**Kick-off: inspection hexacopter with camera**

Our inspection crews need a six-rotor drone that photographs façades, dams and viaducts in colour and infrared, so that we hire less scaffolding. We will build 10 a year.

**It must carry and fit**
- Colour camera: 520 g, body 84 × 72 × 62 mm, lens 52 mm across and 42 mm long, two 1/4-20 threads 24 mm apart.
- Thermal camera: 130 g, a 44 mm cube, lens 32 mm across and 28 mm long, two M3 threads 18 mm apart.
- Our fleet's 22.2 V, 5 Ah packs: 700 g, 72 × 100 × 42 mm. Crews change them without tools.

**Targets**
- Take-off mass 6.6 kg, all included.
- Hover for 12 minutes on 800 W, with rotors at no more than 4,700 rpm, for noise.
- Full thrust at least 1.8 times the weight, for gusts beside walls.
- At most 1.45 m across the propellers, to ride assembled in the van.
- Steady pictures while the view pans 40° each way and tilts from straight down to 25° above level. The horizon stays level through 30° of roll.
- Hold a set distance of 1 to 10 m from the wall and send video live.
- Survive a landing at three times its weight on one side. The cameras must not touch a flat floor at any angle.
- Outdoor use in dry weather, with concrete dust.

**Cost**
Aim for €7,000 in parts and labour without cameras, and at most €2,000 of tooling for the whole product.

**Who makes it**
We are a small aircraft workshop with machine tools, sheet work and an electronics bench. Outside suppliers offer composites, castings, mouldings, printing, forming, heat treatment, coatings and circuit boards.

# The design

**1. What the flight asks of rotors and packs**

I size for 7.5 kg, my estimate with a metal frame, not for the 6.6 kg target.

- Hover thrust is 7.5 × 9.81 / 6 = 12.3 N a rotor.
- A 406 mm (16 inch) propeller sweeps 0.13 m². Ideal power is 76 W a rotor. At 50% overall efficiency, six need about 920 W.
- With a thrust coefficient of 0.065, hover comes at about 4,500 rpm.
- A 14 inch propeller would need about 5,900 rpm and 14% more power, so it breaks the noise limit.
- An 18 inch one with the same tip gap needs motors at 501 mm radius and spans 1,459 mm, too wide for the van.

With 16 inch propellers and motors at 450 mm, neighbouring tips clear by 44 mm and the span is 1,306 mm.

Electronics, cameras and gimbal motors add about 55 W. Twelve minutes then takes 975 × 0.2 = 195 Wh. One pack holds 111 Wh, so there are two in parallel.

**2. Direct-drive rotors**

Hover torque is about 130 W / 471 rad/s = 0.28 N m. The motor gives 0.38 N m rated and 0.58 N m peak. Thrust follows torque, so full thrust is 0.58 / 0.28 = 2.1 times the weight, about 26 N a rotor. A gearbox would add wear and noise for torque that we already have.

I buy wound stators and magnet rings, and turn the bases and bells. Two 4 × 11 × 4 mm bearings carry each shaft, and a clip takes the thrust. Metal shields would let concrete dust in, so these bearings and the gimbal's have rubber seals.

**3. Arms that stay straight without folding**

The span fits the van, so folding joints would only add play and mass. Each arm is a 22 × 0.8 mm 6061 tube in two clamps, 48 mm apart, between round hub plates.

- Full thrust acts 343 mm beyond the outer clamp: 26 × 343 / 273 mm³ = 33 MPa, with about 1.7 mm of upward bend at the motor.
- A 12 mm wiring hole weakens the tube at 208 mm radius. Nominal stress there is about 41 MPa.
- Dowels set each motor's radius and keep its shaft upright.

Carbon laminate would take about 40% off tubes and plates. I give that up for the cost aim: aluminium tube and sheet need no laminate supplier, and clamps can grip them hard. The mass target pays for this. It mustn't: carbon has to return, be costed, and be tested under the clamps' grip. It saves about 0.6 of the 1.5 kg that tubes and plates weigh; whether clamps, brackets and screws can shed the other 0.3 kg has still to be shown.

**4. Packs behind, cameras in front**

A pack is 42 mm high and the hub gap is 32 mm, so packs cannot go inside. Side by side on top, two would have a 175 mm diagonal, more than the 174 mm dome, and leave no room for the computer.

They ride instead under the hub's rear edge, one on top of an upper tray and one beneath a lower tray. The trays hang from two 12 mm rails 100 mm apart. The cameras hang from the same rails in front and largely offset them. Straps and plugs release each pack by hand. A stop ahead of each keeps it out of the panning gimbal.

**5. Legs for a one-sided landing**

Three times the weight is 7.5 × 9.81 × 3 = 221 N on one leg. The legs splay 30° and put the skids 519 mm apart.

- At the socket's mouth the lever is 168 mm. An 18 × 1 mm tube sees 221 × 168 / 215 mm³ = 173 MPa with both pads down. On one pad the load also sits 170 mm fore or aft of the leg, which raises this to about 240 MPa.
- A 12 mm tube would see 423 MPa, too near yield.
- The 12 mm skid sees 179 MPa with both pads down and 357 MPa on one pad. The second figure rules out 6061, so legs and skids are 7075-T6.

**6. Holding the picture still**

Geared servos would bring backlash into the picture, so pan, roll and tilt each have a direct-drive motor of 0.3 N m rated and 0.5 N m peak, with an encoder.

They suit only a balanced load: 0.65 kg of cameras standing 5 mm off axis asks 0.03 N m. Slots therefore trim the colour camera ±4 mm fore and aft, the tray ±3 mm in height and the yoke ±3 mm sideways. A 5 mm stainless plate on the left offsets the tilt motor on the right.

A one-sided yoke would be lighter. But the cradle and cameras, about 0.9 kg, would hang 120 mm from a bearing pair only 10.5 mm apart. At 3 g that is 3.2 N m, or about 300 N a bearing. A second bearing on the left removes this lever.

Eight silicone dampers separate the gimbal from rotor vibration. Slack ties through four of them catch it if they pull out.

**7. Leads, cooling and sensing**

- Each pack has its own 90 A anti-spark plug. Six drives at 23 A draw 69 A a pack.
- The distribution board sits between the hub plates. The speed controllers lie on the arms in open air, and motor wires run inside the tubes.
- The flight controller's 5 V supply has its own fuse, so a payload fault cannot cut it.
- The camera lead passes through the hollow left tilt pivot. The tilt motor's loop is kept short to clear the right leg.
- A 12 m laser range sensor looks out between the front arms. The satellite receiver and compass stand 90 mm above the top plate, away from power leads.
- A fan blows outside air over the computer under the dome. It draws dust in too, so every open circuit board is lacquered once its leads are soldered, with plugs and sockets masked. The flight controller stays closed in its case, as lacquer would block its barometer.

**8. Making ten a year**

- Flat plates: laser-cut sheet, so a change costs only a new file. Edges are tumbled, except on the thin upper hub plate; the lead windows of both hub plates get edging strip.
- Clamps, carriers and leg brackets: milled 6061.
- Motor bases, bells, posts and pivots: turned. Bearing seats and journals need fine fits. The rotor shafts are 420 stainless, turned, hardened and ground.
- Sensor bracket, mast foot, fan duct, pack stops and T-joints: nylon powder printing, with no tool.
- Dome: ASA vacuum-formed over one raised tool, with 4° of draft. An injection mould this size would overrun the tooling limit.
- Tubes: sawn, with holes drilled in jigs.
- Bought: stators, magnet rings, bearings, propellers, controllers, cameras, radios and fasteners, nearly all M3.

**9. Assembly**

1. Build the six motors on their plates, and the arms with leads and controllers.
2. Fit rail hangers, posts, distribution board and range sensor to the lower hub plate.
3. Lay in clamps, arms and dowels. Bolt them and the leg brackets from below, then close with the top plate.
4. Clamp the motors on the arm tips.
5. Fit flight controller, deck, dome and then the mast.
6. Clamp in the legs.
7. Build and balance the gimbal, offer it up, slide the rails through, and add the battery cage.
8. Strap in the packs, test without propellers, then pull both battery plugs and fit the propellers.

For service, one pinch bolt frees the mast, whose antenna overhangs the dome. Four screws then free the dome.

**10. Check against the brief**

| Target | Verdict |
|---|---|
| 6.6 kg | Missed: about 7.5 kg, to be weighed |
| 800 W in hover | Missed: about 920 W for the rotors; at 6.6 kg, 920 × (6.6 / 7.5)^1.5 + 55 = 815 W in all, so better propellers must save 15 W, to be measured on a thrust stand, as the 50% efficiency is assumed |
| 12 minutes | To be tested: takes 88% of the packs' 222 Wh, a thin reserve, which the cuts in mass and propeller power must widen (800 W would take 72%); on low voltage the flight controller warns the pilot in time to fly back, and lands by itself only as a last resort, at limits to be tested |
| 4,700 rpm | To be tested: about 4,500 |
| Thrust 1.8 × weight | To be tested: about 2.1 |
| 1.45 m across | Met: 1,306 mm |
| Camera fit | Met: the bodies stand 6 mm apart, and both cameras' threads are used, at the 24 and 18 mm spacings asked |
| View angles | Angles met with the aircraft level fore and aft: pan ±45° for 40°, tilt −90° to +30° for −90° to +25°, roll ±35° for 30°. Not shown when it leans in wind, as tilt has 5° to spare upward and none downward: I have to work out the lean, then widen the controller's tilt range and lengthen the tilt stop's slot to match |
| Steady picture | To be tested |
| Wall distance, live video | To be tested: the sensor reads to 12 m |
| Landing on one side | To be tested: tubes calculated, joints not; the printed T-joints are most at risk on one pad, where 221 N × 170 mm puts 38 N m on one of them, so they must be calculated first, and milled from aluminium if nylon proves too weak |
| Cameras clear of floor | Met at rest: solid parts clear by about 35 mm, even at the roll stops; hard landings to be tested |
| Packs without tools | Met: straps and plugs |
| Dry weather, dust | To be tested: rotor and gimbal bearings are sealed and the open circuit boards lacquered, as the fan draws dust in even under the dome; the seals' drag, which adds to hover power and works against a steady picture, is to be measured |
| €7,000 and €2,000 tooling | Not costed: parts, labour and tooling have to be priced before release; served by aluminium stock, laser cutting, printing and one forming tool, but carbon will cost more |

Trade-offs, of which I accept only the gimbal's limpness, which its stops confine:
- Each pack's own protection is the only fuse on the main supply. Each plus lead needs a fuse at its plug; I have to work out a rating at which either fuse alone carries the 146 A of full thrust, electronics and gimbal for seconds, or the second would blow after the first and drop the aircraft.
- The gimbal has no brakes and hangs limp without power. Below the dampers, one clip on the pan shaft holds it, and a like clip on the roll shaft holds the yoke and cameras. A slack steel lanyard from the yoke to a rail must catch them at any pan and roll; I have to work out its length and a path clear of leads and legs.
- Pictures can catch propellers at upward tilt, and wide ones a skid at full pan. At 40° of pan and 25° of upward tilt, a propeller's sweep begins only about 1.5° above the centre of the colour picture. This stays open: I have to work out the widest picture angle that stays clear and ask the crews whether it is enough; if it isn't, the cameras must hang further forward. Their answer isn't in yet.

The model that follows doesn't yet have the carbon tubes and plates, the lighter clamps, brackets and screws, the better propellers, the main fuses, the lanyard or the longer tilt slot. I won't release it until all of them are in, those for weight and hover power included.

design.py (build123d, millimetres) builds the pieces and their assembly, and ends with product, the parts list, where each made piece names the folder of its shop programs. Its other words: bodies: what moves as one, the first standing still; joins: how the copies of a body hold; joints: a tree, each at 0 in the pose drawn; cables: drawn only; order: each copy with the way it comes from, and how far; show: about six seconds of the product at work; yearly: how many are made in a year; spec: the ratings, loads, sizes and flows of such a product; drives: what moves each axis; tools: tool points with their payload; balances: it walks, flies, swims or balances; tolerances: datums, sizes and fits that matter, by piece. Part 1 of 4:

FILE: design.py
"""Inspection hexacopter with a three-axis gimbal for a colour and a thermal camera. +Y is forward."""
import math

from build123d import *


# Fastener holes
M3, M3_CLEAR, M3_DRILL = 3, 3.4, 2.5
M2, M2_CLEAR, M2_DRILL = 2, 2.2, 1.6
BOARD_HOLE, BOARD_T = 3.2, 1.6
TAP_DEPTH, TAP_DRILL_DEPTH = 8, 10
LEAD_IN = 0.3
TAPE_T, WASHER_T = 2, 0.5
SHAFT_PLAY, SEAT_PRESS = 0.01, 0.01  # middles of the bands: ball bearings are pressed into M7 seats, and their g6 shafts slide in by hand
TAPPING_PILOT = 2.3  # for 2.9 mm tapping screws

# Arms and their clamps
ARM_COUNT, MOTOR_R, ARM_Z = 6, 450, 370
ARM_ANGLES = [360 / ARM_COUNT * k for k in range(ARM_COUNT)]
ARM_D, ARM_WALL, TUBE_WALL, ARM_START, ARM_END = 22, 0.8, 1, 48, 482
ARM_HOLE_D, ARM_HOLES = 12, (208, 398)
CLAMP_H, CLAMP_T, CLAMP_W, CLAMP_GAP, CLAMP_BOLTS = 32, 8, 39, 0.6, 32
CLAMP_EAR_W, CLAMP_EAR_H, CLAMP_RING_R, CLAMP_PILLAR_X, CLAMP_FILLET = 45, 1.5, 14, 12.5, 2.2
ROOT_CLAMPS = (55, 103)
TIP_CLAMP_PITCH = 55
TIP_CLAMPS = (MOTOR_R - TIP_CLAMP_PITCH / 2, MOTOR_R + TIP_CLAMP_PITCH / 2)
ARM_PINS, PIN_D, PIN_L, PIN_HOLE = (ROOT_CLAMPS[0], TIP_CLAMPS[0]), 2, 6, 2.1  # dowels set each motor's radius and keep its shaft upright
PLATE_T, THIN_T, THICK_T = 2, 1.5, 3
MOTOR_PLATE_L, MOTOR_PLATE_HOLE = 64, 10
ESC_L, ESC_W, ESC_H, ESC_R, ESC_TAPE_T, ESC_TIES = 62, 26, 8, 153, 1, (137, 178)
ESC_PLUG_SIZE, ESC_PLUG_R, ESC_PLUG_SIDE, ESC_PLUG_TAPE = (16, 16, 8), 102, 27, (10, 8)  # XT60, on edge under the top plate
TIE_W, TIE_T = 3.6, 1

# Hub
HUB_D = 230
HUB_FLOOR, HUB_ROOF = ARM_Z - CLAMP_H / 2, ARM_Z + CLAMP_H / 2
HUB_UNDER, HUB_TOP = HUB_FLOOR - PLATE_T, HUB_ROOF + THIN_T
HUB_HOLE_D = 40
WINDOW_IN, WINDOW_OUT, WINDOW_IN_W, WINDOW_OUT_W, WINDOW_FILLET = 60, 84, 12, 40, 4
TRIM_T, TRIM_LIP, UPPER_TRIMS, LOWER_TRIMS = 0.8, 1, (30, 90, 150, 210, 270, 330), (90, 150, 210, 270, 330)  # edging of the windows that leads pass
ARM_WINDOW_R, ARM_WINDOW_L, ARM_WINDOW_W = 79, 30, 24
POST_D, SPACER_L = 6, 8
DOME_POST_R, DOME_POST_ANGLES = 93, (30, 150, 210, 330)
DOME_R, DOME_FLANGE_R, DOME_H, DOME_WALL, DOME_DRAFT = 87, 98, 98, 1.1, 4
DOME_SHOULDER_Z, DOME_SHOULDER_R, DOME_FOOT_R, DOME_WASHER_T = 62, 30, 2, 0.8
DOME_VENT_D, DOME_VENT_Z, DOME_VENT_ANGLES = 7, 32, (273, 280, 287)
INLET_PITCH, INLET_ROWS = 9, 4  # a grid of holes in the dome's front, through which the fan draws
FAN_W, FAN_T, FAN_BORE, FAN_SCREWS, FAN_Y = 40, 10, 38, 32, 62
DUCT_T, DUCT_WALL, DUCT_GAP, DUCT_FOOT, DUCT_SCREWS = 8, 1.5, 2, (56, 10), 48
DECK_POSTS, DECK_W, DECK_L, DECK_CORNER = (72, 124), 84, 140, 10
DECK_Z = HUB_TOP + CLAMP_H
DECK_TOP = DECK_Z + THIN_T
POWER_BOARD_D, POWER_BOARD_HOLES = 84, (26, 64)
REGULATOR_SIZE, REGULATOR_HOLES, REGULATOR_Y = (50, 42), (42, 34), -28
COMPUTER_SIZE, COMPUTER_HOLES, COMPUTER_Y = (80, 50), (72, 42), 24
FLIGHT_SIZE, RECEIVER_SIZE, RECEIVER_Y = (46, 70, 16), (36, 18, 10), -62
RADIO_SIZE, RADIO_AT = (40, 26, 20), (-6, -101)
SWITCH_R, SWITCH_ANGLE, SWITCH_D, SWITCH_L = 106, 330, 8, 14
GROMMET_BORE, GROMMET_HOLE, GROMMET_SIDE = 4, 7, 22
SENSOR_SIZE, SENSOR_Y, SENSOR_BOLTS, SENSOR_BOLT_Y = (42, 18, 20), 112, 26, 99
BRACKET_W, BRACKET_L, BRACKET_H, BRACKET_T, SENSOR_Z = 40, 19, 26, 3, 16

# Where leads meet the boards, in each board's own x and y
ESC_SIDES = (1, -1, 1, -1, -1, 1)  # the side of each arm that its leads run along
MAIN_PADS, ESC_PADS = {"plus": ((-13.8, 0), (-8, 0)), "minus": ((8, 0), (13.8, 0))}, ((35, 6), (31, 13))
MAIN_PAD_HOLE, ESC_PAD_HOLE, FLIGHT_PLUG = 3, 2.15, (0, 17)
REGULATOR_PEG, REGULATOR_PEG_D, REGULATOR_PEG_OUT = (0, -36.9), 3, 4.32  # the peg of a Molex Micro-Fit 3.0 header
REGULATOR_PLUGS = {"in": (-18.5, 0), "video": (-5, -16), "computer": (3.6, -16), "fan": (12.2, -16)}
TOP_PLUGS = {"command": -20, "supply": -10, "pan motor": 3, "pan encoder": 13.5}
BOTTOM_PLUGS = {"inertial": -20.7, "roll encoder": -11.6, "roll motor": -1.8, "tilt motor": 10.7, "tilt encoder": 20.5}

# Satellite antenna
MAST_R, MAST_ANGLE, MAST_D, MAST_L, MAST_SOCKET = 106, 210, 6, 50, 30
FOOT_W, FOOT_H, FOOT_BASE_H, FOOT_FIN_L, FOOT_FIN_T, FOOT_HEEL, FOOT_SCREWS = 12, 68, 10, 32, 4, 16, (-18, 11)
FOOT_PINCH_OUT, FOOT_PINCH_Z, FOOT_LUG_H, FOOT_SLIT_L = 9.5, 63, 8, 26
SEAT_D, SEAT_T, SEAT_BOSS_D, SEAT_H, SEAT_SOCKET = 30, 2, 10, 10, 8
GPS_D, GPS_H = 72, 14
GLUE_PLAY = 0.1

# Rotor motor: z from the base's underside
MOTOR_Z = HUB_ROOF + PLATE_T
MOTOR_D, MOTOR_BOLT_CIRCLE, MOTOR_FLANGE_D, FLANGE_T = 42, 25, 40, 5
MOTOR_STATOR_D, MOTOR_STATOR_L, MOTOR_STATOR_Z, MOTOR_TUBE_D, MOTOR_TUBE_TOP = 35, 15, 8.5, 14, 24
MOTOR_BEARING, MOTOR_RECESS = (4, 11, 4), (17, 2)  # bearing 694: bore, outside, width
RING_WALL, AIR_GAP, SLOTS, POLES, COIL_END, SHOULDER = 1.2, 0.3, 12, 14, 2.2, 1.5
MOTOR_RING_Z, BELL_UNDER, BELL_Z, BELL_TOP, BELL_EDGE = 6, 26.5, 29, 31, 1.4
BELL_VENT_D, BELL_VENT_R, BELL_VENTS, BELL_NOSE_D = 6, 15, 8, 5.6
PROP_SEAT_D, PROP_SEAT_Z, PROP_SCREWS, GRUB_Z = 22, 36.5, 12, 33.5  # propeller seat: 4 mm pilot, two M3 12 mm apart
SHAFT_D, SHAFT_FOOT, SHAFT_TOP, SHAFT_FLAT, SHAFT_FLAT_L = MOTOR_BEARING[0] - SHAFT_PLAY, 0.3, 44, 0.4, 5
SHAFT_GROOVE, SHAFT_CLIP_T = 3.2, 0.6  # groove for DIN 6799 3.2
PROP_D, PROP_HUB_H, PROP_WASHER_D = 406, 6, 20
# Blade stations: radius, chord, thickness, pitch angle; 16 x 5.4 inch
BLADE = [(9, 11, 4.4, 4), (26, 19, 3.6, 16), (48, 33, 2.8, 21), (75, 37, 2.4, 16), (107, 34, 2, 11.5),
         (139, 29, 1.7, 9), (171, 22, 1.4, 7.3), (190, 15, 1.1, 6.5), (PROP_D / 2, 4, 0.8, 6)]
BLADE_ANGLES = (-20, 10, 150, 25, -50, 10)

# Landing gear
LEG_D, LEG_SPLAY, LEG_ROOT_X = 18, 30, 68
SKID_D, SKID_L, PAD_D, PAD_L, PAD_BORE = 12, 412, 40, 72, 10
SKID_Z = PAD_D / 2
CAMERA_LEAD_TIE = 145  # down the left leg
DIPOLES = ((98, -50), (204, 40))  # down the right leg, and degrees inward from aft: square to the leg and to each other
DIPOLE_D, DIPOLE_L, DIPOLE_FOOT, DIPOLE_OFFSET = 4, 70, (8, 5, 24), 8
LEG_REACH = (HUB_UNDER - SKID_Z) / math.cos(math.radians(LEG_SPLAY))
LEG_FLANGE_T, LEG_FLANGE_W, LEG_BAR_W, LEG_FLANGE_FILLET, LEG_HEEL = 5, 40, 8, 3.2, -9
LEG_SPAN = (ROOT_CLAMPS[0] - LEG_ROOT_X - LEG_BAR_W / 2, ROOT_CLAMPS[1] - LEG_ROOT_X + LEG_BAR_W / 2)
SOCKET_D, SOCKET_FLOOR, SOCKET_NECK, SOCKET_END, LEG_CROSS_BOLT, LEG_PINCH_BOLT = 24, 11, 24, 47, 18, 41
LUG_W, LUG_OUT, LUG_FILLET, PINCH_OUT, SLIT_W = 10, 23, 6.2, 19, 1.5
SOCKET_BORE, SOCKET_LEAD_IN = LEG_D + 0.1, 0.5
SLIT_SAW_D, SLIT_SAW_OUT, SLIT_SAW_END = 50, 30, 40
TEE_H, TEE_FLOOR, TEE_BAR_D, TEE_BAR_L, TEE_PINCH, TEE_SLIT_L, PRINT_PLAY = 68, 12, 18, 56, 60, 32, 0.3
TEE_LUG_OUT, TEE_PINCH_OUT, TEE_CROSS_BOLT, TEE_BOSS_D, TEE_BOSS_L = 20.5, 16, 22, 8, 25
LEG_L = round(LEG_REACH - SOCKET_FLOOR - TEE_FLOOR, 1)
LEG_HOLES = (LEG_CROSS_BOLT - SOCKET_FLOOR, LEG_REACH - SOCKET_FLOOR - TEE_CROSS_BOLT)

# Payload rails and battery cage
RAIL_D, RAIL_X, RAIL_Z, RAIL_REAR, RAIL_FRONT = 12, 50, 322, -150, 84
HANGER_Y, HANGER_W, HANGER_BORE, HANGER_SCREWS, HANGER_WINDOW = 62, 22, 16, 14, 6
HANGER_DROP, GROMMET_LIP = HUB_UNDER - RAIL_Z, 1.5
GRIP_W, GRIP_UP, GRIP_DOWN, GRIP_BORE, GRIP_SLIT, GRIP_PINCH = 16, 13, 12, RAIL_D + 0.1, 2, 9.5
GRIP_BOLT, GRIP_OUT, GRIP_EAR_T, GRIP_FILLET = 13, 17, 6, 2.1
STOP_GRIP_Y = HANGER_Y + CLAMP_T + GROMMET_LIP  # a clamp against the outer side of each hanger's liner keeps the rails from sliding
CAGE_POST_D, CAGE_POST_L, CAGE_UPPER_Y, CAGE_LOWER_Y = 8, 40, (-STOP_GRIP_Y, -108), (-55, -124)
CAGE_X = RAIL_X + GRIP_BOLT
PACK_SIZE, PACK_Y, GRIP_PAD_SIZE = (72, 100, 42), -100, (64, 90, 2)
PACK_STOP_SIZE, PACK_STOP_SCREWS = (50, 7, 10), 40  # keeps a pack clear of the panning gimbal
PACK_STOP_Y = PACK_Y + (PACK_SIZE[1] + PACK_STOP_SIZE[1]) / 2
BALANCE_PLUG_SIZE = (20, 8, 4)
STRAP_W, STRAP_T, STRAP_Y = 20, 1.5, (-68, -112)
TRAY_W, TRAY_L, TRAY_Y = 136, 112, -95
UPPER_TRAY_Z = RAIL_Z - GRIP_DOWN - CAGE_POST_L - THIN_T
LOWER_TRAY_Z = UPPER_TRAY_Z - CAGE_POST_L - THIN_T
VIDEO_SIZE, VIDEO_Y = (48, 24, 12), -138
ANTENNA_D, ANTENNA_L, ANTENNA_AT, ANTENNA_STUD = 18, 108, (60, -140), 6
WHIP_D, WHIP_L, WHIP_AT = 10, 95, (-ANTENNA_AT[0], ANTENNA_AT[1])
PLUG_SIZE, PLUG_Y, PLUG_LEAN = (21, 20, 13), -150, 60  # XT90

# Gimbal motor: z from the base's back
DRIVE_D, DRIVE_L, DRIVE_BASE_CIRCLE, DRIVE_BELL_CIRCLE = 50, 26, 36, 20
DRIVE_STATOR_D, DRIVE_STATOR_L, DRIVE_STATOR_Z, DRIVE_TUBE_D, DRIVE_TUBE_TOP = 43, 10, 8, 20, 18
DRIVE_BEARING, DRIVE_RECESS = (8, 16, 5), (27, 2.5)  # bearing 688
DRIVE_RING_Z, DRIVE_BELL_Z, DRIVE_BOSS_Z, DRIVE_NOSE_D = 5.5, 22.5, 21, 10.4
JOURNAL_D, DRIVE_BORE, DRIVE_SHAFT_END, PILOT_D, PILOT_L, PILOT_HOLE = DRIVE_BEARING[0] - SHAFT_PLAY, 3.2, 0, 7.9, 1.5, 8
DRIVE_GROOVE, DRIVE_CLIP_T, WAVE_T = 7, 0.9, 0.5  # groove for DIN 6799 7
MAGNET_D, MAGNET_H = 4, 2
ENCODER_SIZE, ENCODER_HOLES, ENCODER_WINDOW, ENCODER_WASHER_T = (26, 14), 19, 13, 0.3

# Gimbal
PAN_Y, TILT_Y, GIMBAL_Z, ROLL_POSE = 68, 93, 143, 4
YOKE_SHIFT, TILT_DROP = 6, 5  # the tilt axis's middle lies left of and under the roll axis, which so passes through the centre of mass
TRIM_TRAVEL, CAMERA_TRAVEL = 6, 8  # slots for balancing: yoke sideways and tray in height, and the colour camera fore and aft
PAN_RANGE, ROLL_RANGE, TILT_DOWN, TILT_UP = 45, 35, 90, 30
ISOLATOR_W, ISOLATOR_L, DAMPER_H, DAMPER_D, DAMPER_NECK = 104, 100, 20, 16, 8
GIMBAL_GRIP_Y, ISOLATOR_EAR_W = (STOP_GRIP_Y, 24), 12
DAMPERS = [(sx * x, sy * y) for x, y in ((43, 20), (20, 41)) for sx in (1, -1) for sy in (1, -1)]
DAMPER_HEAD, TETHER_SLACK, TETHERS = 2, 3, DAMPERS[:4]  # slack ties through the side dampers catch the gimbal if these pull out
UPPER_ISOLATOR_Z = RAIL_Z - GRIP_DOWN - PLATE_T
LOWER_ISOLATOR_Z = UPPER_ISOLATOR_Z - DAMPER_H - PLATE_T
PAN_FACE_Z = LOWER_ISOLATOR_Z - DRIVE_L
CARRIER_W, CARRIER_T, CARRIER_SCREWS, PAN_CARRIER_L, ROLL_CARRIER_L = 54, 6, 18, 30, 46
PAN_STOP_R, ROLL_STOP_R, TILT_STOP_R, TILT_SLOT_W = 32, 40, 19, 4
CONTROLLER_SIZE, CONTROLLER_HOLES = (52, 72), (41, 37)
YOKE_HALF, YOKE_BACK, YOKE_TOP, YOKE_BAR_H, YOKE_KNEE, YOKE_EYE_R = 101, 77, 56, 30, 58, 18
YOKE_LEAD_D, YOKE_TIE_X, YOKE_GROMMET, YOKE_GROMMET_HOLE = 2.4, 76, (-84, 36), 8.5  # the leads' tie and way through the crossbar
ROLL_BASE_Y = TILT_Y - YOKE_BACK - DRIVE_L
BLOCK_W, BLOCK_L, BLOCK_WIDE, BLOCK_NARROW = 8, 30, 22, 10
YOKE_BLOCK = (YOKE_HALF - BLOCK_W / 2, -YOKE_BACK + THICK_T + BLOCK_W / 2, YOKE_TOP - YOKE_BAR_H / 2)
TILT_POST_L, TILT_POST_R, TILT_POST_ANGLES, TILT_HUB_D = DRIVE_L + 1, 30, (30, 210, 300), 28
CRADLE_HALF, CRADLE_DROP, CRADLE_BACK, CRADLE_FRONT, CRADLE_EYE_R = 91, 26, 26, 40, 15
CRADLE_BLOCK = (CRADLE_HALF - BLOCK_W / 2, 4, -CRADLE_DROP + PLATE_T + BLOCK_W / 2)
TONGUE_LEFT, TONGUE_RIGHT, TONGUE_BACK, TONGUE_FRONT = -50, 40, 46, 81
CHEEK_X = CRADLE_HALF + PLATE_T
TILT_FACE_X = YOKE_HALF + THICK_T + TILT_POST_L - DRIVE_L
CHEEK_PILOT, CHEEK_SPIGOT = 14, (13.95, 1.5)  # centres the tilt hub and the idler pin in their cheeks
IDLER_BEARING, IDLER_RIM = (15, 24, 5), (26, 1.1)  # bearing F6802
IDLER_FLANGE_T, IDLER_L, IDLER_BORE, BUSH_BORE, BUSH_L = 5, 13, 12, 5, 16
IDLER_JOURNAL, IDLER_SEAT, IDLER_PLATE_T = IDLER_BEARING[0] - SHAFT_PLAY, IDLER_BEARING[1] - SEAT_PRESS, 5
CAMERA_SIZE, CAMERA_AT, CAMERA_LENS, CAMERA_SCREWS = (84, 72, 62), (-13, -20), (52, 42), (-20, 4)
TRIPOD_D, TRIPOD_SLOT, TRIPOD_SCREW_L = 6.35, 6.8, 6.35  # 1/4-20 UNC; the screws stand 4.35 above the tray, as ISO 1222 asks
THERMAL_SIZE, THERMAL_AT, THERMAL_LENS, THERMAL_SCREWS = (44, 44, 44), (57, 24), (32, 28), (-12, 6)
IMU_SIZE, IMU_AT = (18, 22, 5), (-71, 10)

ON_FLOOR = (Align.CENTER, Align.CENTER, Align.MIN)
HANGING = (Align.CENTER, Align.CENTER, Align.MAX)


def polar(radius, angle):
    return radius * math.cos(math.radians(angle)), radius * math.sin(math.radians(angle))


def bolt_circle(diameter):
    return [polar(diameter / 2, angle) for angle in (45, 135, 225, 315)]


def corners(width, length, y=0):
    return [(sx * width / 2, y + sy * length / 2) for sx in (1, -1) for sy in (1, -1)]


def facing(point, way):
    """A place at point whose z axis points along way."""
    return Location(Plane(origin=point, z_dir=way))


def holes(points, diameter):
    """Cuts round holes in the sketch that is open."""
    with Locations(*points):
        Circle(diameter / 2, mode=Mode.SUBTRACT)


def slots(points, travel, rotation=0):
    """Cuts slots for M3 screws in the sketch that is open."""
    with Locations(*points):
        SlotCenterToCenter(travel, M3_CLEAR, rotation=rotation, mode=Mode.SUBTRACT)


def bores(places, diameter, depth):
    """Cuts plain holes in the part that is open, each from its place against its z axis."""
    with Locations(*places):
        Cylinder(diameter / 2, depth, align=HANGING, mode=Mode.SUBTRACT)


def blind_threads(places):
    """Cuts blind M3 holes, with the tap drill's extra depth, in the part that is open."""
    bores(places, M3, TAP_DEPTH)
    bores(places, M3_DRILL, TAP_DRILL_DEPTH)


def turned(profile):
    """A solid of revolution about z through (radius, z) points."""
    with BuildPart() as shape:
        with BuildSketch(Plane.XZ):
            Polygon(*profile)
        revolve(axis=Axis.Z)
    return shape.part


def rounded_outline(points, radius):
    """A face through points whose corners are rounded."""
    with BuildSketch() as outline:
        Polygon(*points)
        fillet(outline.vertices(), radius)
    return outline.sketch


def tube(diameter, bore, length):
    with BuildPart() as piece:
        with BuildSketch():
            Circle(diameter / 2)
            Circle(bore / 2, mode=Mode.SUBTRACT)
        extrude(amount=length)
    return piece.part


def box(size, radius=2):
    with BuildPart() as piece:
        with BuildSketch():
            RectangleRounded(size[0], size[1], radius)
        extrude(amount=size[2])
    return piece.part


# ---------------------------------------------------------------- hub

def on_arm(angle, radius, side):
    x, y = polar(radius, angle)
    dx, dy = polar(side, angle + 90)
    return x + dx, y + dy


ROOT_BOLTS = [on_arm(a, r, s * CLAMP_BOLTS / 2) for a in ARM_ANGLES for r in ROOT_CLAMPS for s in (1, -1)]
TIP_BOLTS = [on_arm(a, r, s * CLAMP_BOLTS / 2) for a in ARM_ANGLES for r in TIP_CLAMPS for s in (1, -1)]
DOME_POSTS = [polar(DOME_POST_R, a) for a in DOME_POST_ANGLES]
HANGERS = corners(2 * RAIL_X, 2 * HANGER_Y)
HANGER_HOLES = [(x + s * HANGER_SCREWS / 2, y) for x, y in HANGERS for s in (1, -1)]
SENSOR_HOLES = [(s * SENSOR_BOLTS / 2, SENSOR_BOLT_Y) for s in (1, -1)]
FOOT_HOLES = [on_arm(MAST_ANGLE, MAST_R, v) for v in FOOT_SCREWS]


def hub_window():
    return rounded_outline([(WINDOW_IN, -WINDOW_IN_W / 2), (WINDOW_OUT, -WINDOW_OUT_W / 2),
                            (WINDOW_OUT, WINDOW_OUT_W / 2), (WINDOW_IN, WINDOW_IN_W / 2)], WINDOW_FILLET)


def window_trim(wall):
    """Edging strip round a window, in a plate whose underside is z = 0."""
    window = hub_window()
    with BuildPart() as piece:
        for grow, z, height, mode in ((TRIM_LIP, -TRIM_T, TRIM_T, Mode.ADD), (0, 0, wall, Mode.ADD), (TRIM_LIP, wall, TRIM_T, Mode.ADD),
                                      (-TRIM_T, -TRIM_T, wall + 2 * TRIM_T, Mode.SUBTRACT)):
            with BuildSketch(Plane.XY.offset(z)):
                add(window)
                if grow:
                    offset(amount=grow)
            extrude(amount=height, mode=mode)
    return piece.part


def hub_disc():
    """What both hub plates share: the disc, clamp and post holes, and the windows."""
    window = hub_window()
    with BuildSketch() as disc:
        Circle(HUB_D / 2)
        holes(ROOT_BOLTS + DOME_POSTS, M3_CLEAR)
        with PolarLocations(0, ARM_COUNT, start_angle=180 / ARM_COUNT):
            add(window, mode=Mode.SUBTRACT)
        with PolarLocations(ARM_WINDOW_R, 2):
            RectangleRounded(ARM_WINDOW_L, ARM_WINDOW_W, WINDOW_FILLET, mode=Mode.SUBTRACT)
    return disc.sketch


def make_lower_hub_plate():
    disc = hub_disc()
    with BuildPart() as piece:
        with BuildSketch():
            add(disc)
            Circle(HUB_HOLE_D / 2, mode=Mode.SUBTRACT)
            holes(HANGER_HOLES + SENSOR_HOLES + corners(*POWER_BOARD_HOLES), M3_CLEAR)
        extrude(amount=PLATE_T)
    return piece.part


def make_upper_hub_plate():
    disc = hub_disc()
    with BuildPart() as piece:
        with BuildSketch():
            add(disc)
            holes(corners(*DECK_POSTS) + FOOT_HOLES, M3_CLEAR)
            holes([polar(SWITCH_R, SWITCH_ANGLE)], SWITCH_D + 0.2)
            holes([on_arm(MAST_ANGLE, MAST_R, GROMMET_SIDE)], GROMMET_HOLE)
        extrude(amount=THIN_T)
    return piece.part


def clamp_half(hole, dowel=False):
    """Half of a tube clamp; the tube's axis is z, and the gap to the other half lets the bolts squeeze it."""
    with BuildPart() as piece:
        with BuildSketch() as profile:
            with Locations((0, CLAMP_GAP / 2)):
                Rectangle(CLAMP_W, (CLAMP_H - CLAMP_GAP) / 2, align=(Align.CENTER, Align.MIN))
            with Locations((0, CLAMP_H / 2)):
                Rectangle(CLAMP_EAR_W, CLAMP_EAR_H, align=(Align.CENTER, Align.MAX))
            with BuildSketch(mode=Mode.SUBTRACT):
                Rectangle(2 * CLAMP_PILLAR_X, CLAMP_H, align=(Align.CENTER, Align.MIN))
                Circle(CLAMP_RING_R, mode=Mode.SUBTRACT)
            fillet([v for v in profile.vertices() if abs(abs(v.X) - CLAMP_PILLAR_X) < 0.01 and v.Y < CLAMP_RING_R], CLAMP_FILLET)
            fillet([v for v in profile.vertices() if abs(abs(v.X) - CLAMP_W / 2) < 0.01 and v.Y > CLAMP_H / 4], CLAMP_FILLET)
            Circle(ARM_D / 2, mode=Mode.SUBTRACT)
        extrude(amount=CLAMP_T / 2, both=True)
        bores([facing((s * CLAMP_BOLTS / 2, CLAMP_H / 2, 0), (0, 1, 0)) for s in (1, -1)], hole, CLAMP_H)
        if dowel:
            bores([facing((0, CLAMP_RING_R, 0), (0, 1, 0))], PIN_D, CLAMP_RING_R)
    return piece.part


def make_lower_clamp():
    return clamp_half(M3_CLEAR)


def make_upper_clamp():
    """Tapped through: the clamp bolt enters from below, the plate's screw from above. Its crown is reamed for the arm's dowel."""
    return clamp_half(M3, dowel=True)


def post(diameter, length):
    with BuildPart() as piece:
        Cylinder(diameter / 2, length, align=ON_FLOOR)
        chamfer(piece.edges().filter_by(GeomType.CIRCLE), LEAD_IN)
        blind_threads([Pos(0, 0, length), Rot(180, 0, 0)])
    return piece.part


def make_hub_post():
    return post(POST_D, CLAMP_H)


def make_gimbal_post():
    return post(POST_D, TILT_POST_L)


def make_cage_post():
    return post(CAGE_POST_D, CAGE_POST_L)


def make_board_spacer():
    return tube(POST_D, M3_CLEAR, SPACER_L)


def dome_body(inset):
    """The dome's outside, or with an inset its inside: drafted wall, shoulder and shallow crown."""
    wall_r = DOME_R - DOME_SHOULDER_Z * math.tan(math.radians(DOME_DRAFT))
    centre = Vector(wall_r, DOME_SHOULDER_Z) - Vector(polar(DOME_SHOULDER_R, DOME_DRAFT))
    rise = DOME_H - centre.Y - DOME_SHOULDER_R
    crown_r = (centre.X ** 2 + rise ** 2) / (2 * rise)
    blend = 90 - math.degrees(math.asin(centre.X / crown_r))
    shoulder = DOME_SHOULDER_R - inset
    start, end = centre + Vector(polar(shoulder, DOME_DRAFT)), centre + Vector(polar(shoulder, blend))
    flange_z = DOME_WALL - inset
    foot = (start.X + (start.Y - flange_z) * math.tan(math.radians(DOME_DRAFT)), flange_z)
    with BuildPart() as body:
        with BuildSketch(Plane.XZ) as profile:
            with BuildLine():
                Polyline((0, DOME_H - inset), (0, -inset - DOME_WALL), (DOME_FLANGE_R + inset, -inset - DOME_WALL),
                         (DOME_FLANGE_R + inset, flange_z), foot, start)
                RadiusArc(start, end, -shoulder)
                RadiusArc(end, (0, DOME_H - inset), -(crown_r + shoulder))
            make_face()
            fillet(profile.vertices().sort_by_distance((*foot, 0))[0], DOME_FOOT_R + inset)
        revolve(axis=Axis.Z)
    return body.part


DOME_VENTS = [((*polar(DOME_R, a), DOME_VENT_Z), (*polar(1, a), 0)) for a in DOME_VENT_ANGLES]
INLET_STEPS = [(k - (INLET_ROWS - 1) / 2) * INLET_PITCH for k in range(INLET_ROWS)]
DOME_VENTS += [((x, DOME_R, DECK_TOP - HUB_TOP + FAN_W / 2 + z), (0, 1, 0)) for x in INLET_STEPS for z in INLET_STEPS]
DOME_VENT_DEPTH = 14


def make_dome():
    outside, inside = dome_body(0), dome_body(DOME_WALL)
    with BuildPart() as piece:
        add(outside)
        add(inside, mode=Mode.SUBTRACT)
        bores([(x, y, DOME_WALL) for x, y in DOME_POSTS], M3_CLEAR, DOME_WALL)
        bores([facing(*vent) for vent in DOME_VENTS], DOME_VENT_D, DOME_VENT_DEPTH)
    return piece.part


DECK_BOARD_HOLES = corners(*REGULATOR_HOLES, REGULATOR_Y) + corners(*COMPUTER_HOLES, COMPUTER_Y)
DUCT_HOLES = [(s * DUCT_SCREWS / 2, FAN_Y + DUCT_T / 2) for s in (1, -1)]


def make_avionics_deck():
    with BuildPart() as piece:
        with BuildSketch():
            RectangleRounded(DECK_W, DECK_L, DECK_CORNER)
            holes(corners(*DECK_POSTS) + DECK_BOARD_HOLES + DUCT_HOLES, M3_CLEAR)
            for y, size in ((COMPUTER_Y, (56, 36)), (REGULATOR_Y, (56, 24))):
                with Locations((0, y)):
                    RectangleRounded(*size, WINDOW_FILLET, mode=Mode.SUBTRACT)
        extrude(amount=THIN_T)
    return piece.part


def make_fan_duct():
    """Stands on the deck, z = 0, and reaches to the dome's inlet, so that the fan on its back blows outside air through the computer's fins."""
    room, back = Pos(0, 0, HUB_TOP - DECK_TOP) * dome_body(DOME_WALL + DUCT_GAP), Plane(origin=(0, FAN_Y, FAN_W / 2), x_dir=(1, 0, 0), z_dir=(0, -1, 0))
    with BuildPart() as piece:
        with BuildSketch(back):
            RectangleRounded(FAN_W, FAN_W, 2)
        extrude(amount=FAN_Y - DOME_R)
        add(room, mode=Mode.INTERSECT)
        with BuildSketch(back.offset(-DUCT_T)):
            RectangleRounded(FAN_W - 2 * DUCT_WALL, FAN_W - 2 * DUCT_WALL, 1)
        extrude(amount=FAN_Y - DOME_R, mode=Mode.SUBTRACT)
        with Locations((0, FAN_Y, 0)):
            Box(DUCT_FOOT[0], DUCT_T, DUCT_FOOT[1], align=(Align.CENTER, Align.MIN, Align.MIN))
        bores([Location(back)], FAN_W - 2 * DUCT_WALL - 1, DUCT_T)
        bores([Location(back) * Pos(x, y) for x, y in corners(FAN_SCREWS, FAN_SCREWS)], TAPPING_PILOT, DUCT_T)
        bores([facing((x, y, 0), (0, 0, -1)) for x, y in DUCT_HOLES], TAPPING_PILOT, DUCT_FOOT[1])
    return piece.part


def board(size, hole_points, hole_d=BOARD_HOLE):
    with BuildPart() as piece:
        with BuildSketch():
            RectangleRounded(*size, 2)
            holes(hole_points, hole_d)
        extrude(amount=BOARD_T)
    return piece.part


def make_distribution_board():
    with BuildPart() as piece:
        with BuildSketch():
            Circle(POWER_BOARD_D / 2)
            holes(corners(*POWER_BOARD_HOLES), BOARD_HOLE)
            holes(MAIN_PADS["plus"] + MAIN_PADS["minus"], MAIN_PAD_HOLE)
            holes([on_arm(a, radius, side * offset) for a, side in zip(ARM_ANGLES, ESC_SIDES) for radius, offset in ESC_PADS], ESC_PAD_HOLE)
            holes([REGULATOR_PEG], REGULATOR_PEG_D)
        extrude(amount=BOARD_T)
    return piece.part


def make_regulator_board():
    return board(REGULATOR_SIZE, corners(*REGULATOR_HOLES))


def make_gimbal_board():
    return board(CONTROLLER_SIZE, corners(*CONTROLLER_HOLES))


def make_encoder_board():
    return board(ENCODER_SIZE, [(s * ENCODER_HOLES / 2, 0) for s in (1, -1)], M2_CLEAR)


def make_sensor_bracket():
    """An angle whose back is y = 0; the range sensor is screwed to it."""
    with BuildPart() as piece:
        with BuildSketch(Plane.YZ) as profile:
            Polygon((0, 0), (0, BRACKET_H), (-BRACKET_T, BRACKET_H), (-BRACKET_T, BRACKET_T), (-BRACKET_L, BRACKET_T), (-BRACKET_L, 0))
            fillet(profile.vertices().sort_by_distance((-BRACKET_T, BRACKET_T, 0))[0], BRACKET_T)
        extrude(amount=BRACKET_W / 2, both=True)
        bores([(x, y - SENSOR_Y, BRACKET_T) for x, y in SENSOR_HOLES], M3_CLEAR, BRACKET_T)
        bores([facing((x, 0, SENSOR_Z), (0, 1, 0)) for x, _ in SENSOR_HOLES], M3_CLEAR, BRACKET_T)
        bores([facing((0, 0, SENSOR_Z), (0, 1, 0))], 8, BRACKET_T)
    return piece.part


def make_mast_foot():
    """A slit socket, braced by a fin along the hub's rim. Its pinch bolt frees the mast, whose antenna overhangs the dome."""
    with BuildPart() as piece:
        with BuildSketch():
            with Locations((0, (FOOT_HEEL - FOOT_FIN_L) / 2)):
                SlotOverall(FOOT_HEEL + FOOT_FIN_L, FOOT_W, rotation=90)
        extrude(amount=FOOT_BASE_H)
        with BuildSketch(Plane.YZ):
            Polygon((0, FOOT_BASE_H), (0, FOOT_H), (-FOOT_W / 2, FOOT_H), (1 - FOOT_FIN_L, FOOT_BASE_H))
        extrude(amount=FOOT_FIN_T / 2, both=True)
        Cylinder(FOOT_W / 2 - 0.5, FOOT_H, align=ON_FLOOR)
        with BuildSketch(Plane.XZ):
            SlotCenterPoint((FOOT_PINCH_OUT / 2, FOOT_PINCH_Z), (FOOT_PINCH_OUT, FOOT_PINCH_Z), FOOT_LUG_H)
            Rectangle(FOOT_W, 2 * FOOT_H, align=(Align.MAX, Align.MIN), mode=Mode.SUBTRACT)
        extrude(amount=LUG_W / 2, both=True)
        bores([(0, 0, FOOT_H)], MAST_D + PRINT_PLAY, MAST_SOCKET)
        with Locations((0, 0, FOOT_H)):
            Cone(MAST_D / 2, MAST_D / 2 + 0.6, 0.6, align=HANGING, mode=Mode.SUBTRACT)
            Box(2 * FOOT_PINCH_OUT, SLIT_W, FOOT_SLIT_L, align=(Align.MIN, Align.CENTER, Align.MAX), mode=Mode.SUBTRACT)
        bores([facing((FOOT_PINCH_OUT, LUG_W / 2, FOOT_PINCH_Z), (0, 1, 0))], M3_CLEAR, LUG_W)
        bores([facing((0, v, 0), (0, 0, -1)) for v in FOOT_SCREWS], TAPPING_PILOT, FOOT_BASE_H - 1)
    return piece.part


def make_mast():
    return tube(MAST_D, MAST_D - 2 * TUBE_WALL, MAST_L)


SEAT_PROFILE = [(0, 0), (SEAT_D / 2, 0), (SEAT_D / 2, SEAT_T), (SEAT_BOSS_D / 2, SEAT_T), (SEAT_BOSS_D / 2, SEAT_H - LEAD_IN),
                (SEAT_BOSS_D / 2 - LEAD_IN, SEAT_H), (0, SEAT_H)]


def make_antenna_seat():
    blank = turned(SEAT_PROFILE)
    with BuildPart() as piece:
        add(blank)
        bores([(0, 0, SEAT_H)], MAST_D + GLUE_PLAY, SEAT_SOCKET)
    return piece.part


# ---------------------------------------------------------------- arms and rotor motors

def make_arm_tube():
    """Lies along x as it does in the hub; the motor's wires enter and leave by the two large holes on top."""
    with BuildPart() as piece:
        with BuildSketch(Plane.YZ.offset(ARM_START)):
            Circle(ARM_D / 2)
            Circle(ARM_D / 2 - ARM_WALL, mode=Mode.SUBTRACT)
        extrude(amount=ARM_END - ARM_START)
        bores([(x, 0, ARM_D / 2) for x in ARM_HOLES], ARM_HOLE_D, ARM_D / 2)
        bores([(x, 0, ARM_D / 2) for x in ARM_PINS], PIN_HOLE, ARM_D / 2)
    return piece.part


def make_motor_plate():
    with BuildPart() as piece:
        with BuildSketch():
            RectangleRounded(MOTOR_PLATE_L, CLAMP_EAR_W, 2)
            holes(corners(TIP_CLAMP_PITCH, CLAMP_BOLTS) + bolt_circle(MOTOR_BOLT_CIRCLE), M3_CLEAR)
            Circle(MOTOR_PLATE_HOLE / 2, mode=Mode.SUBTRACT)
        extrude(amount=PLATE_T)
    return piece.part


def base_profiles(flange_d, tube_d, stator_z, top, bearing, recess):
    """(radius, z) of a motor base: its outside from the top down, its upper bore from the top, its lower bore from the back."""
    flange, neck, seat, land = flange_d / 2, (tube_d - GLUE_PLAY / 2) / 2, (bearing[1] - SEAT_PRESS) / 2, bearing[1] / 2 - 0.7
    outside = [(neck - LEAD_IN, top), (neck, top - LEAD_IN), (neck, stator_z), (tube_d / 2 + SHOULDER, stator_z),
               (tube_d / 2 + SHOULDER, FLANGE_T), (flange - 0.5, FLANGE_T), (flange, FLANGE_T - 0.5), (flange, 0)]
    upper = [(seat + LEAD_IN, top), (seat, top - LEAD_IN), (seat, top - bearing[2]), (land, top - bearing[2])]
    lower = [(recess[0] / 2, 0), (recess[0] / 2, recess[1]), (seat + LEAD_IN, recess[1]), (seat, recess[1] + LEAD_IN),
             (seat, recess[1] + bearing[2]), (land, recess[1] + bearing[2])]
    return outside, upper, lower


MOTOR_BASE = base_profiles(MOTOR_FLANGE_D, MOTOR_TUBE_D, MOTOR_STATOR_Z, MOTOR_TUBE_TOP, MOTOR_BEARING, MOTOR_RECESS)
DRIVE_BASE = base_profiles(DRIVE_D, DRIVE_TUBE_D, DRIVE_STATOR_Z, DRIVE_TUBE_TOP, DRIVE_BEARING, DRIVE_RECESS)
MOTOR_NOTCH_R, MOTOR_NOTCH_W, DRIVE_NOTCH_R, DRIVE_NOTCH_W = 15, 10, 19, 6


def motor_base(profiles, bolts, notch_r, notch_w):
    outside, upper, lower = profiles
    blank = turned(outside + lower + upper[::-1])
    with BuildPart() as piece:
        add(blank)
        with BuildSketch():
            with Locations(*bolt_circle(bolts)):
                Circle(M3 / 2)
            SlotCenterPoint((-notch_r - DRIVE_D / 2, 0), (-notch_r, 0), notch_w)  # way out for the lead
        extrude(amount=FLANGE_T, mode=Mode.SUBTRACT)
    return piece.part


def make_motor_base():
    return motor_base(MOTOR_BASE, MOTOR_BOLT_CIRCLE, MOTOR_NOTCH_R, MOTOR_NOTCH_W)


def make_gimbal_motor_base():
    return motor_base(DRIVE_BASE, DRIVE_BASE_CIRCLE, DRIVE_NOTCH_R, DRIVE_NOTCH_W)


def spigot_r(diameter):
    return diameter / 2 - RING_WALL - GLUE_PLAY / 2


BELL_TOP_SIDE = [(PROP_SEAT_D / 2 - LEAD_IN, PROP_SEAT_Z), (PROP_SEAT_D / 2, PROP_SEAT_Z - LEAD_IN), (PROP_SEAT_D / 2, BELL_TOP),
                 (MOTOR_D / 2 - BELL_EDGE, BELL_TOP), (MOTOR_D / 2, BELL_TOP - BELL_EDGE), (MOTOR_D / 2, BELL_Z)]
BELL_UNDERSIDE = [(spigot_r(MOTOR_D), BELL_Z), (spigot_r(MOTOR_D), BELL_UNDER), (BELL_NOSE_D / 2, BELL_UNDER), (BELL_NOSE_D / 2, MOTOR_TUBE_TOP)]
PROP_HOLES = [(s * PROP_SCREWS / 2, 0) for s in (1, -1)]
BELL_VENT_HOLES = [polar(BELL_VENT_R, (k + 0.5) * 360 / BELL_VENTS) for k in range(BELL_VENTS)]


def make_motor_bell():
    """Balanced with its magnet ring and shaft before it goes on the base."""
    bore = MOTOR_BEARING[0] / 2
    blank = turned(BELL_TOP_SIDE + BELL_UNDERSIDE + [(bore, MOTOR_TUBE_TOP), (bore, PROP_SEAT_Z - LEAD_IN), (bore + LEAD_IN, PROP_SEAT_Z)])
    with BuildPart() as piece:
        add(blank)
        bores([(x, y, BELL_TOP) for x, y in BELL_VENT_HOLES], BELL_VENT_D, BELL_TOP - BELL_UNDER)
        bores([(x, y, PROP_SEAT_Z) for x, y in PROP_HOLES], M3, PROP_SEAT_Z - BELL_UNDER)
        bores([facing((0, PROP_SEAT_D / 2, GRUB_Z), (0, 1, 0))], M3, PROP_SEAT_D / 2)
    return piece.part


SHAFT_GROOVE_TOP = MOTOR_RECESS[1]
SHAFT_GROOVE_W = SHAFT_CLIP_T + 0.05


def make_motor_shaft():
    with BuildPart() as piece:
        with Locations((0, 0, SHAFT_FOOT)):
            Cylinder(SHAFT_D / 2, SHAFT_TOP - SHAFT_FOOT, align=ON_FLOOR)
        chamfer(piece.edges().filter_by(GeomType.CIRCLE), LEAD_IN)
        with BuildSketch(Plane.XY.offset(SHAFT_GROOVE_TOP)):
            Circle(SHAFT_D)
            Circle(SHAFT_GROOVE / 2, mode=Mode.SUBTRACT)
        extrude(amount=-SHAFT_GROOVE_W, mode=Mode.SUBTRACT)
        with Locations((0, MOTOR_BEARING[0] / 2 - SHAFT_FLAT, GRUB_Z)):
            Box(SHAFT_D, SHAFT_D, SHAFT_FLAT_L, align=(Align.CENTER, Align.MIN, Align.CENTER), mode=Mode.SUBTRACT)
    return piece.part


def make_cap_washer():
    with BuildPart() as piece:
        with BuildSketch():
            Circle(PROP_WASHER_D / 2)
            holes(PROP_HOLES, M3_CLEAR)
            Circle(2.2, mode=Mode.SUBTRACT)
        extrude(amount=PLATE_T)
    return piece.part


def stator_stack(diameter, bore, length):
    with BuildPart() as piece:
        with BuildSketch():
            Circle(diameter / 2)
            Circle(diameter / 2 - 1.2, mode=Mode.SUBTRACT)
            with PolarLocations(diameter / 2, SLOTS, start_angle=180 / SLOTS):
                Rectangle(4, 2, mode=Mode.SUBTRACT)
            with PolarLocations(bore / 2, SLOTS):
                Rectangle((diameter - bore) / 2 - 0.8, 2.8, align=(Align.MIN, Align.CENTER))
            Circle(bore / 2 + 2.5)
            Circle(bore / 2, mode=Mode.SUBTRACT)
        extrude(amount=length)
    return piece.part


def stator_winding(diameter, bore, length):
    inner, outer = bore / 2 + 3, diameter / 2 - 1.8
    with BuildPart() as piece:
        for k in range(SLOTS):
            plane = Plane(origin=(*polar(inner, k * 360 / SLOTS), length / 2), x_dir=(0, 0, 1), z_dir=(*polar(1, k * 360 / SLOTS), 0))
            with BuildSketch(plane):
                RectangleRounded(length + 2 * COIL_END, 5, 1.5)
                Rectangle(length, 2.8, mode=Mode.SUBTRACT)
            extrude(amount=outer - inner)
        with BuildSketch(Plane.XY.offset(-0.6)):  # the links from coil to coil
            Circle(inner + 2)
            Circle(inner + 1, mode=Mode.SUBTRACT)
        extrude(amount=-1)
    return piece.part


def magnet_ring(diameter, stator_d, bottom, top, stator_z, stator_l):
    with BuildPart() as piece:
        with BuildSketch(Plane.XY.offset(stator_z)):
            Circle(diameter / 2 - RING_WALL)
            Circle(stator_d / 2 + AIR_GAP, mode=Mode.SUBTRACT)
            with PolarLocations(stator_d / 2, POLES):
                Rectangle(diameter - stator_d, 1.5, mode=Mode.SUBTRACT)
        extrude(amount=stator_l)
        with BuildSketch(Plane.XY.offset(bottom)):
            Circle(diameter / 2)
            Circle(diameter / 2 - RING_WALL, mode=Mode.SUBTRACT)
        extrude(amount=top - bottom)
    return piece.part


def propeller(hand):
    """hand: 1 turns anticlockwise seen from above, -1 clockwise."""
    foil = [(0.42, 0), (0.36, 0.55), (0.1, 0.85), (-0.25, 0.6), (-0.58, 0.1)], [(-0.58, -0.1), (-0.25, -0.05), (0.1, -0.15), (0.36, -0.25), (0.42, 0)]
    sections = []
    for radius, chord, thick, pitch in BLADE:
        plane = Plane(origin=(radius, 0, PROP_HUB_H / 2), x_dir=(0, hand * math.cos(math.radians(pitch)), math.sin(math.radians(pitch))), z_dir=(hand, 0, 0))
        with BuildSketch(plane) as section:
            with BuildLine():
                back, face = (Spline([(u * chord, (v - 0.3) * thick) for u, v in side]) for side in foil)
                Line(back @ 1, face @ 0)
            make_face()
        sections.append(section.sketch.face())
    with BuildPart() as piece:
        blade = loft(sections)
        add(blade.rotate(Axis.Z, 180))
        Cylinder(PROP_SEAT_D / 2, PROP_HUB_H, align=ON_FLOOR)
        bores([(0, 0, PROP_HUB_H)], MOTOR_BEARING[0] + 0.05, PROP_HUB_H)
        bores([(x, y, PROP_HUB_H) for x, y in PROP_HOLES], BOARD_HOLE, PROP_HUB_H)
    return piece.part


def speed_controller():
    with BuildPart() as piece:
        Box(ESC_L, ESC_W, ESC_H, align=ON_FLOOR)
        fillet(piece.edges().filter_by(Axis.X), 3)
    return piece.part


def controller_tape():
    """Foam tape, pressed onto the arm's round back."""
    with BuildPart() as piece:
        with Locations((0, 0, ARM_D / 2 + ESC_TAPE_T)):
            Box(ESC_L - 12, 10, 3, align=HANGING)
        Cylinder(ARM_D / 2, ESC_L, rotation=(0, 90, 0), mode=Mode.SUBTRACT)
    return piece.part


def cable_tie(tube_d, width, bottom, top, radius):
    """Drawn round a tube along z and a box that lies on its +y side; the head is opposite."""
    foot = (width / 2 - radius, bottom + radius)
    lean = math.degrees(math.atan2(foot[1], foot[0]) - math.acos((tube_d / 2 - radius) / math.hypot(*foot)))
    with BuildPart() as piece:
        for grow, mode in ((TIE_T, Mode.ADD), (0, Mode.SUBTRACT)):
            low, high = polar(tube_d / 2 + grow, lean), Vector(foot) + Vector(polar(radius + grow, lean))
            with BuildSketch():
                Circle(tube_d / 2 + grow)
                with Locations((0, (bottom + top) / 2)):
                    RectangleRounded(width + 2 * grow, top - bottom + 2 * grow, radius + grow)
                Polygon(low, (high.X, high.Y), (-high.X, high.Y), (-low[0], low[1]))
                if grow:
                    with Locations((0, -tube_d / 2 - 2.5)):
                        Rectangle(5, 5)
            extrude(amount=TIE_W / 2, both=True, mode=mode)
    return piece.part


def arm_grommet():
    """Follows the arm's wall round a lead hole; the arm's axis is x."""
    with BuildPart() as lips:
        with BuildSketch(Plane.YZ):
            for outer in (ARM_D / 2 + 1, ARM_D / 2 - ARM_WALL):
                with BuildSketch():
                    Circle(outer)
                    Circle(outer - 1, mode=Mode.SUBTRACT)
        extrude(amount=ARM_D, both=True)
        Cylinder(ARM_HOLE_D / 2 + 1.2, ARM_D, align=ON_FLOOR, mode=Mode.INTERSECT)
    with BuildPart() as piece:
        with BuildSketch(Plane.YZ):
            Circle(ARM_D / 2 + 0.5)
            Circle(ARM_D / 2 - ARM_WALL - 0.5, mode=Mode.SUBTRACT)
        extrude(amount=ARM_D, both=True)
        Cylinder(ARM_HOLE_D / 2, ARM_D, align=ON_FLOOR, mode=Mode.INTERSECT)
        add(lips.part)
        Cylinder(ARM_HOLE_D / 2 - 0.8, ARM_D, align=ON_FLOOR, mode=Mode.SUBTRACT)
    return piece.part


def tube_plug(diameter, wall, head):
    grip = diameter / 2 - wall + 0.15
    return turned([(0, head), (diameter / 2 - head, head), (diameter / 2, head / 3), (diameter / 2, 0), (grip, 0), (grip, -7), (grip - 1, -8),
                   (grip - 2, -8), (grip - 2, 0), (0, 0)])


# ---------------------------------------------------------------- landing gear

ALONG_LEG = Rot(0, 180 - LEG_SPLAY, 0)  # z runs down the right leg from the lower plate, x toward the gimbal
LEG_BOLTS = [(r - LEG_ROOT_X, s * CLAMP_BOLTS / 2) for r in ROOT_CLAMPS for s in (1, -1)]


def leg_flange():
    with BuildSketch() as outline:
        with Locations((sum(LEG_SPAN) / 2, 0)):
            Rectangle(LEG_SPAN[1] - LEG_SPAN[0], SOCKET_D)
        with Locations(*[(r - LEG_ROOT_X, 0) for r in ROOT_CLAMPS]):
            Rectangle(LEG_BAR_W, LEG_FLANGE_W)
        fillet([v for v in outline.vertices() if abs(v.Y) < SOCKET_D / 2 + 1 and LEG_SPAN[0] + 1 < v.X < LEG_SPAN[1] - 1], LEG_FLANGE_FILLET)
    return outline.sketch


def socket_outline():
    with BuildSketch() as outline:
        Circle(SOCKET_D / 2)
        Rectangle(LUG_OUT, LUG_W, align=(Align.MIN, Align.CENTER))
        fillet([v for v in outline.vertices() if 0 < v.X < SOCKET_D / 2], LUG_FILLET)
    return outline.sketch

def make_leg_bracket():
    """A flange under a side arm's clamps, with a slit socket at the leg's splay."""
    flange, socket, neck = leg_flange(), socket_outline(), Plane(ALONG_LEG).offset(SOCKET_NECK)
    with BuildPart() as piece:
        with Locations((LEG_HEEL, 0, 0)):
            Box(LEG_SPAN[1] - LEG_HEEL, SOCKET_D, SOCKET_END, align=(Align.MIN, Align.CENTER, Align.MAX))
        split(bisect_by=neck, keep=Keep.BOTTOM)
        extrude(flange, amount=-LEG_FLANGE_T)
        with BuildSketch(neck):
            add(socket)
        extrude(amount=SOCKET_END - SOCKET_NECK)
        bores([ALONG_LEG * Pos(0, 0, SOCKET_END)], SOCKET_BORE, SOCKET_END - SOCKET_FLOOR)
        with Locations(ALONG_LEG * Pos(0, 0, SOCKET_END)):
            Cone(SOCKET_BORE / 2, SOCKET_BORE / 2 + SOCKET_LEAD_IN, SOCKET_LEAD_IN, align=HANGING, mode=Mode.SUBTRACT)
        with BuildSketch(Plane(ALONG_LEG * Rot(90, 0, 0))):
            SlotCenterPoint((SLIT_SAW_OUT, SLIT_SAW_END + SLIT_SAW_D / 2), (SLIT_SAW_OUT, SLIT_SAW_END), SLIT_SAW_D)
        extrude(amount=SLIT_W / 2, both=True, mode=Mode.SUBTRACT)
        bores([ALONG_LEG * facing((x, SOCKET_D, z), (0, 1, 0)) for x, z in ((0, LEG_CROSS_BOLT), (PINCH_OUT, LEG_PINCH_BOLT))], M3_CLEAR, 2 * SOCKET_D)
        bores(LEG_BOLTS, M3_CLEAR, LEG_FLANGE_T)
    return piece.part


def make_leg_tube():
    blank = tube(LEG_D, LEG_D - 2 * TUBE_WALL, LEG_L)
    with BuildPart() as piece:
        add(blank)
        bores([facing((0, LEG_D, z), (0, 1, 0)) for z in LEG_HOLES], M3_CLEAR, 2 * LEG_D)
    return piece.part


def make_t_joint():
    """The skid lies along y; the socket points up z, pinches the leg by the lug on its -x side, and a cross bolt keeps it on."""
    with BuildPart() as piece:
        with BuildSketch(Plane.XY):
            Circle(TEE_BAR_D / 2 - 1)
        with BuildSketch(Plane.XY.offset(TEE_FLOOR)):
            Circle(SOCKET_D / 2)
        loft()
        with Locations((0, 0, TEE_FLOOR)):
            Cylinder(SOCKET_D / 2, TEE_H - TEE_FLOOR, align=ON_FLOOR)
        with BuildSketch(Plane.XZ):
            SlotCenterPoint((-TEE_PINCH_OUT / 2, TEE_PINCH), (-TEE_PINCH_OUT, TEE_PINCH), 2 * (TEE_LUG_OUT - TEE_PINCH_OUT))
        extrude(amount=LUG_W / 2, both=True)
        with BuildSketch(Plane.XZ):
            with Locations((0, TEE_CROSS_BOLT)):
                Circle(TEE_BOSS_D / 2)
        extrude(amount=TEE_BOSS_L / 2, both=True)
        with BuildSketch(Plane.XZ):
            Circle(TEE_BAR_D / 2)
        extrude(amount=TEE_BAR_L / 2, both=True)
        chamfer([e for e in piece.edges().filter_by(GeomType.CIRCLE) if abs(abs(e.center().Y) - TEE_BAR_L / 2) < 0.01], 1.5)
        bores([facing((0, TEE_BAR_L / 2, 0), (0, 1, 0))], SKID_D + PRINT_PLAY, TEE_BAR_L)
        bores([(0, 0, TEE_H)], LEG_D + PRINT_PLAY, TEE_H - TEE_FLOOR)
        with Locations((0, 0, TEE_H)):
            Cone(LEG_D / 2, LEG_D / 2 + 1, 1, align=HANGING, mode=Mode.SUBTRACT)
        with Locations((0, 0, TEE_H)):
            Box(2 * TEE_LUG_OUT, SLIT_W, TEE_SLIT_L, align=(Align.MAX, Align.CENTER, Align.MAX), mode=Mode.SUBTRACT)
        bores([facing((x, SOCKET_D, z), (0, 1, 0)) for x, z in ((0, TEE_CROSS_BOLT), (-TEE_PINCH_OUT, TEE_PINCH))], M3_CLEAR, 2 * SOCKET_D)
    return piece.part


def make_skid():
    return tube(SKID_D, SKID_D - 2 * TUBE_WALL, SKID_L)


def make_foam_pad():
    return tube(PAD_D, PAD_BORE, PAD_L)


# ---------------------------------------------------------------- rails and battery cage

def make_rail():
    return tube(RAIL_D, RAIL_D - 2 * TUBE_WALL, RAIL_FRONT - RAIL_REAR)


def make_rail_hanger():
    """The rail's axis is z; the flat end, toward +y, is screwed under the lower plate."""
    with BuildPart() as piece:
        with BuildSketch():
            Circle(HANGER_W / 2)
            Rectangle(HANGER_W, HANGER_DROP, align=(Align.CENTER, Align.MIN))
            Circle(HANGER_BORE / 2, mode=Mode.SUBTRACT)
            holes([(0, HANGER_DROP / 2)], HANGER_WINDOW)
        extrude(amount=CLAMP_T / 2, both=True)
        blind_threads([facing((s * HANGER_SCREWS / 2, HANGER_DROP, 0), (0, 1, 0)) for s in (1, -1)])
    return piece.part


def rail_clamp_outline():
    side, ear = GRIP_W / 2, GRIP_EAR_T - GRIP_DOWN
    with BuildSketch() as outline:
        Polygon((-side, GRIP_UP), (-side, -GRIP_DOWN / 2), (-side / 4, -GRIP_DOWN), (GRIP_OUT, -GRIP_DOWN), (GRIP_OUT, ear), (side, ear), (side, GRIP_UP))
        fillet(outline.vertices().sort_by_distance((side, ear, 0))[0], GRIP_FILLET)
    return outline.sketch


def make_rail_clamp():
    """The rail's axis is z. The pinch screw crosses the slit from +x, the aircraft's outside; the load is bolted under the ear."""
    outline = rail_clamp_outline()
    with BuildPart() as piece:
        with BuildSketch():
            add(outline)
            Circle(GRIP_BORE / 2, mode=Mode.SUBTRACT)
        extrude(amount=CLAMP_T / 2, both=True)
        chamfer([e for e in piece.edges().filter_by(GeomType.CIRCLE) if abs(e.radius - GRIP_BORE / 2) < 0.01], LEAD_IN)
        Box(GRIP_SLIT, GRIP_UP, CLAMP_T, align=(Align.CENTER, Align.MIN, Align.CENTER), mode=Mode.SUBTRACT)
        bores([facing((GRIP_W / 2, GRIP_PINCH, 0), (1, 0, 0))], M3_CLEAR, GRIP_W / 2)
        bores([facing((0, GRIP_PINCH, 0), (1, 0, 0))], M3, GRIP_W / 2)
        bores([facing((GRIP_BOLT, 0, 0), (0, 1, 0))], M3_CLEAR, GRIP_DOWN)
    return piece.part


PACK_STOP_HOLES = [(s * PACK_STOP_SCREWS / 2, 0) for s in (1, -1)]


def make_pack_stop():
    blank = box(PACK_STOP_SIZE)
    with BuildPart() as piece:
        add(blank)
        fillet(piece.faces().sort_by(Axis.Z)[-1].edges(), 1)
        bores([(x, y, PACK_STOP_SIZE[2]) for x, y in PACK_STOP_HOLES], TAPPING_PILOT, PACK_STOP_SIZE[2])
    return piece.part


def make_battery_tray():
    with BuildPart() as piece:
        with BuildSketch():
            RectangleRounded(TRAY_W, TRAY_L, 6)
            holes([(s * CAGE_X, y - TRAY_Y) for s in (1, -1) for y in CAGE_UPPER_Y + CAGE_LOWER_Y] + [(x, PACK_STOP_Y - TRAY_Y) for x, _ in PACK_STOP_HOLES], M3_CLEAR)
            holes([(s * ANTENNA_AT[0], ANTENNA_AT[1] - TRAY_Y) for s in (1, -1)], ANTENNA_STUD + 0.4)
            with Locations(*[(s * (PACK_SIZE[0] + STRAP_T) / 2, y - TRAY_Y) for s in (1, -1) for y in STRAP_Y]):
                SlotOverall(STRAP_W + 5, 4, rotation=90, mode=Mode.SUBTRACT)
            with Locations(*[(s * 48, 0) for s in (1, -1)]):
                SlotOverall(TRAY_L - 22, 10, rotation=90, mode=Mode.SUBTRACT)
            with Locations(*[(s * 15, 7) for s in (1, -1)]):
                RectangleRounded(22, 68, WINDOW_FILLET, mode=Mode.SUBTRACT)
        extrude(amount=THIN_T)
    return piece.part


def make_grip_pad():
    with BuildPart() as piece:
        with BuildSketch():
            RectangleRounded(*GRIP_PAD_SIZE[:2], WINDOW_FILLET)
        extrude(amount=GRIP_PAD_SIZE[2])
    return piece.part


def battery_pack():
    with BuildPart() as piece:
        Box(*PACK_SIZE, align=ON_FLOOR)
        fillet(piece.edges(), 3)
    return piece.part
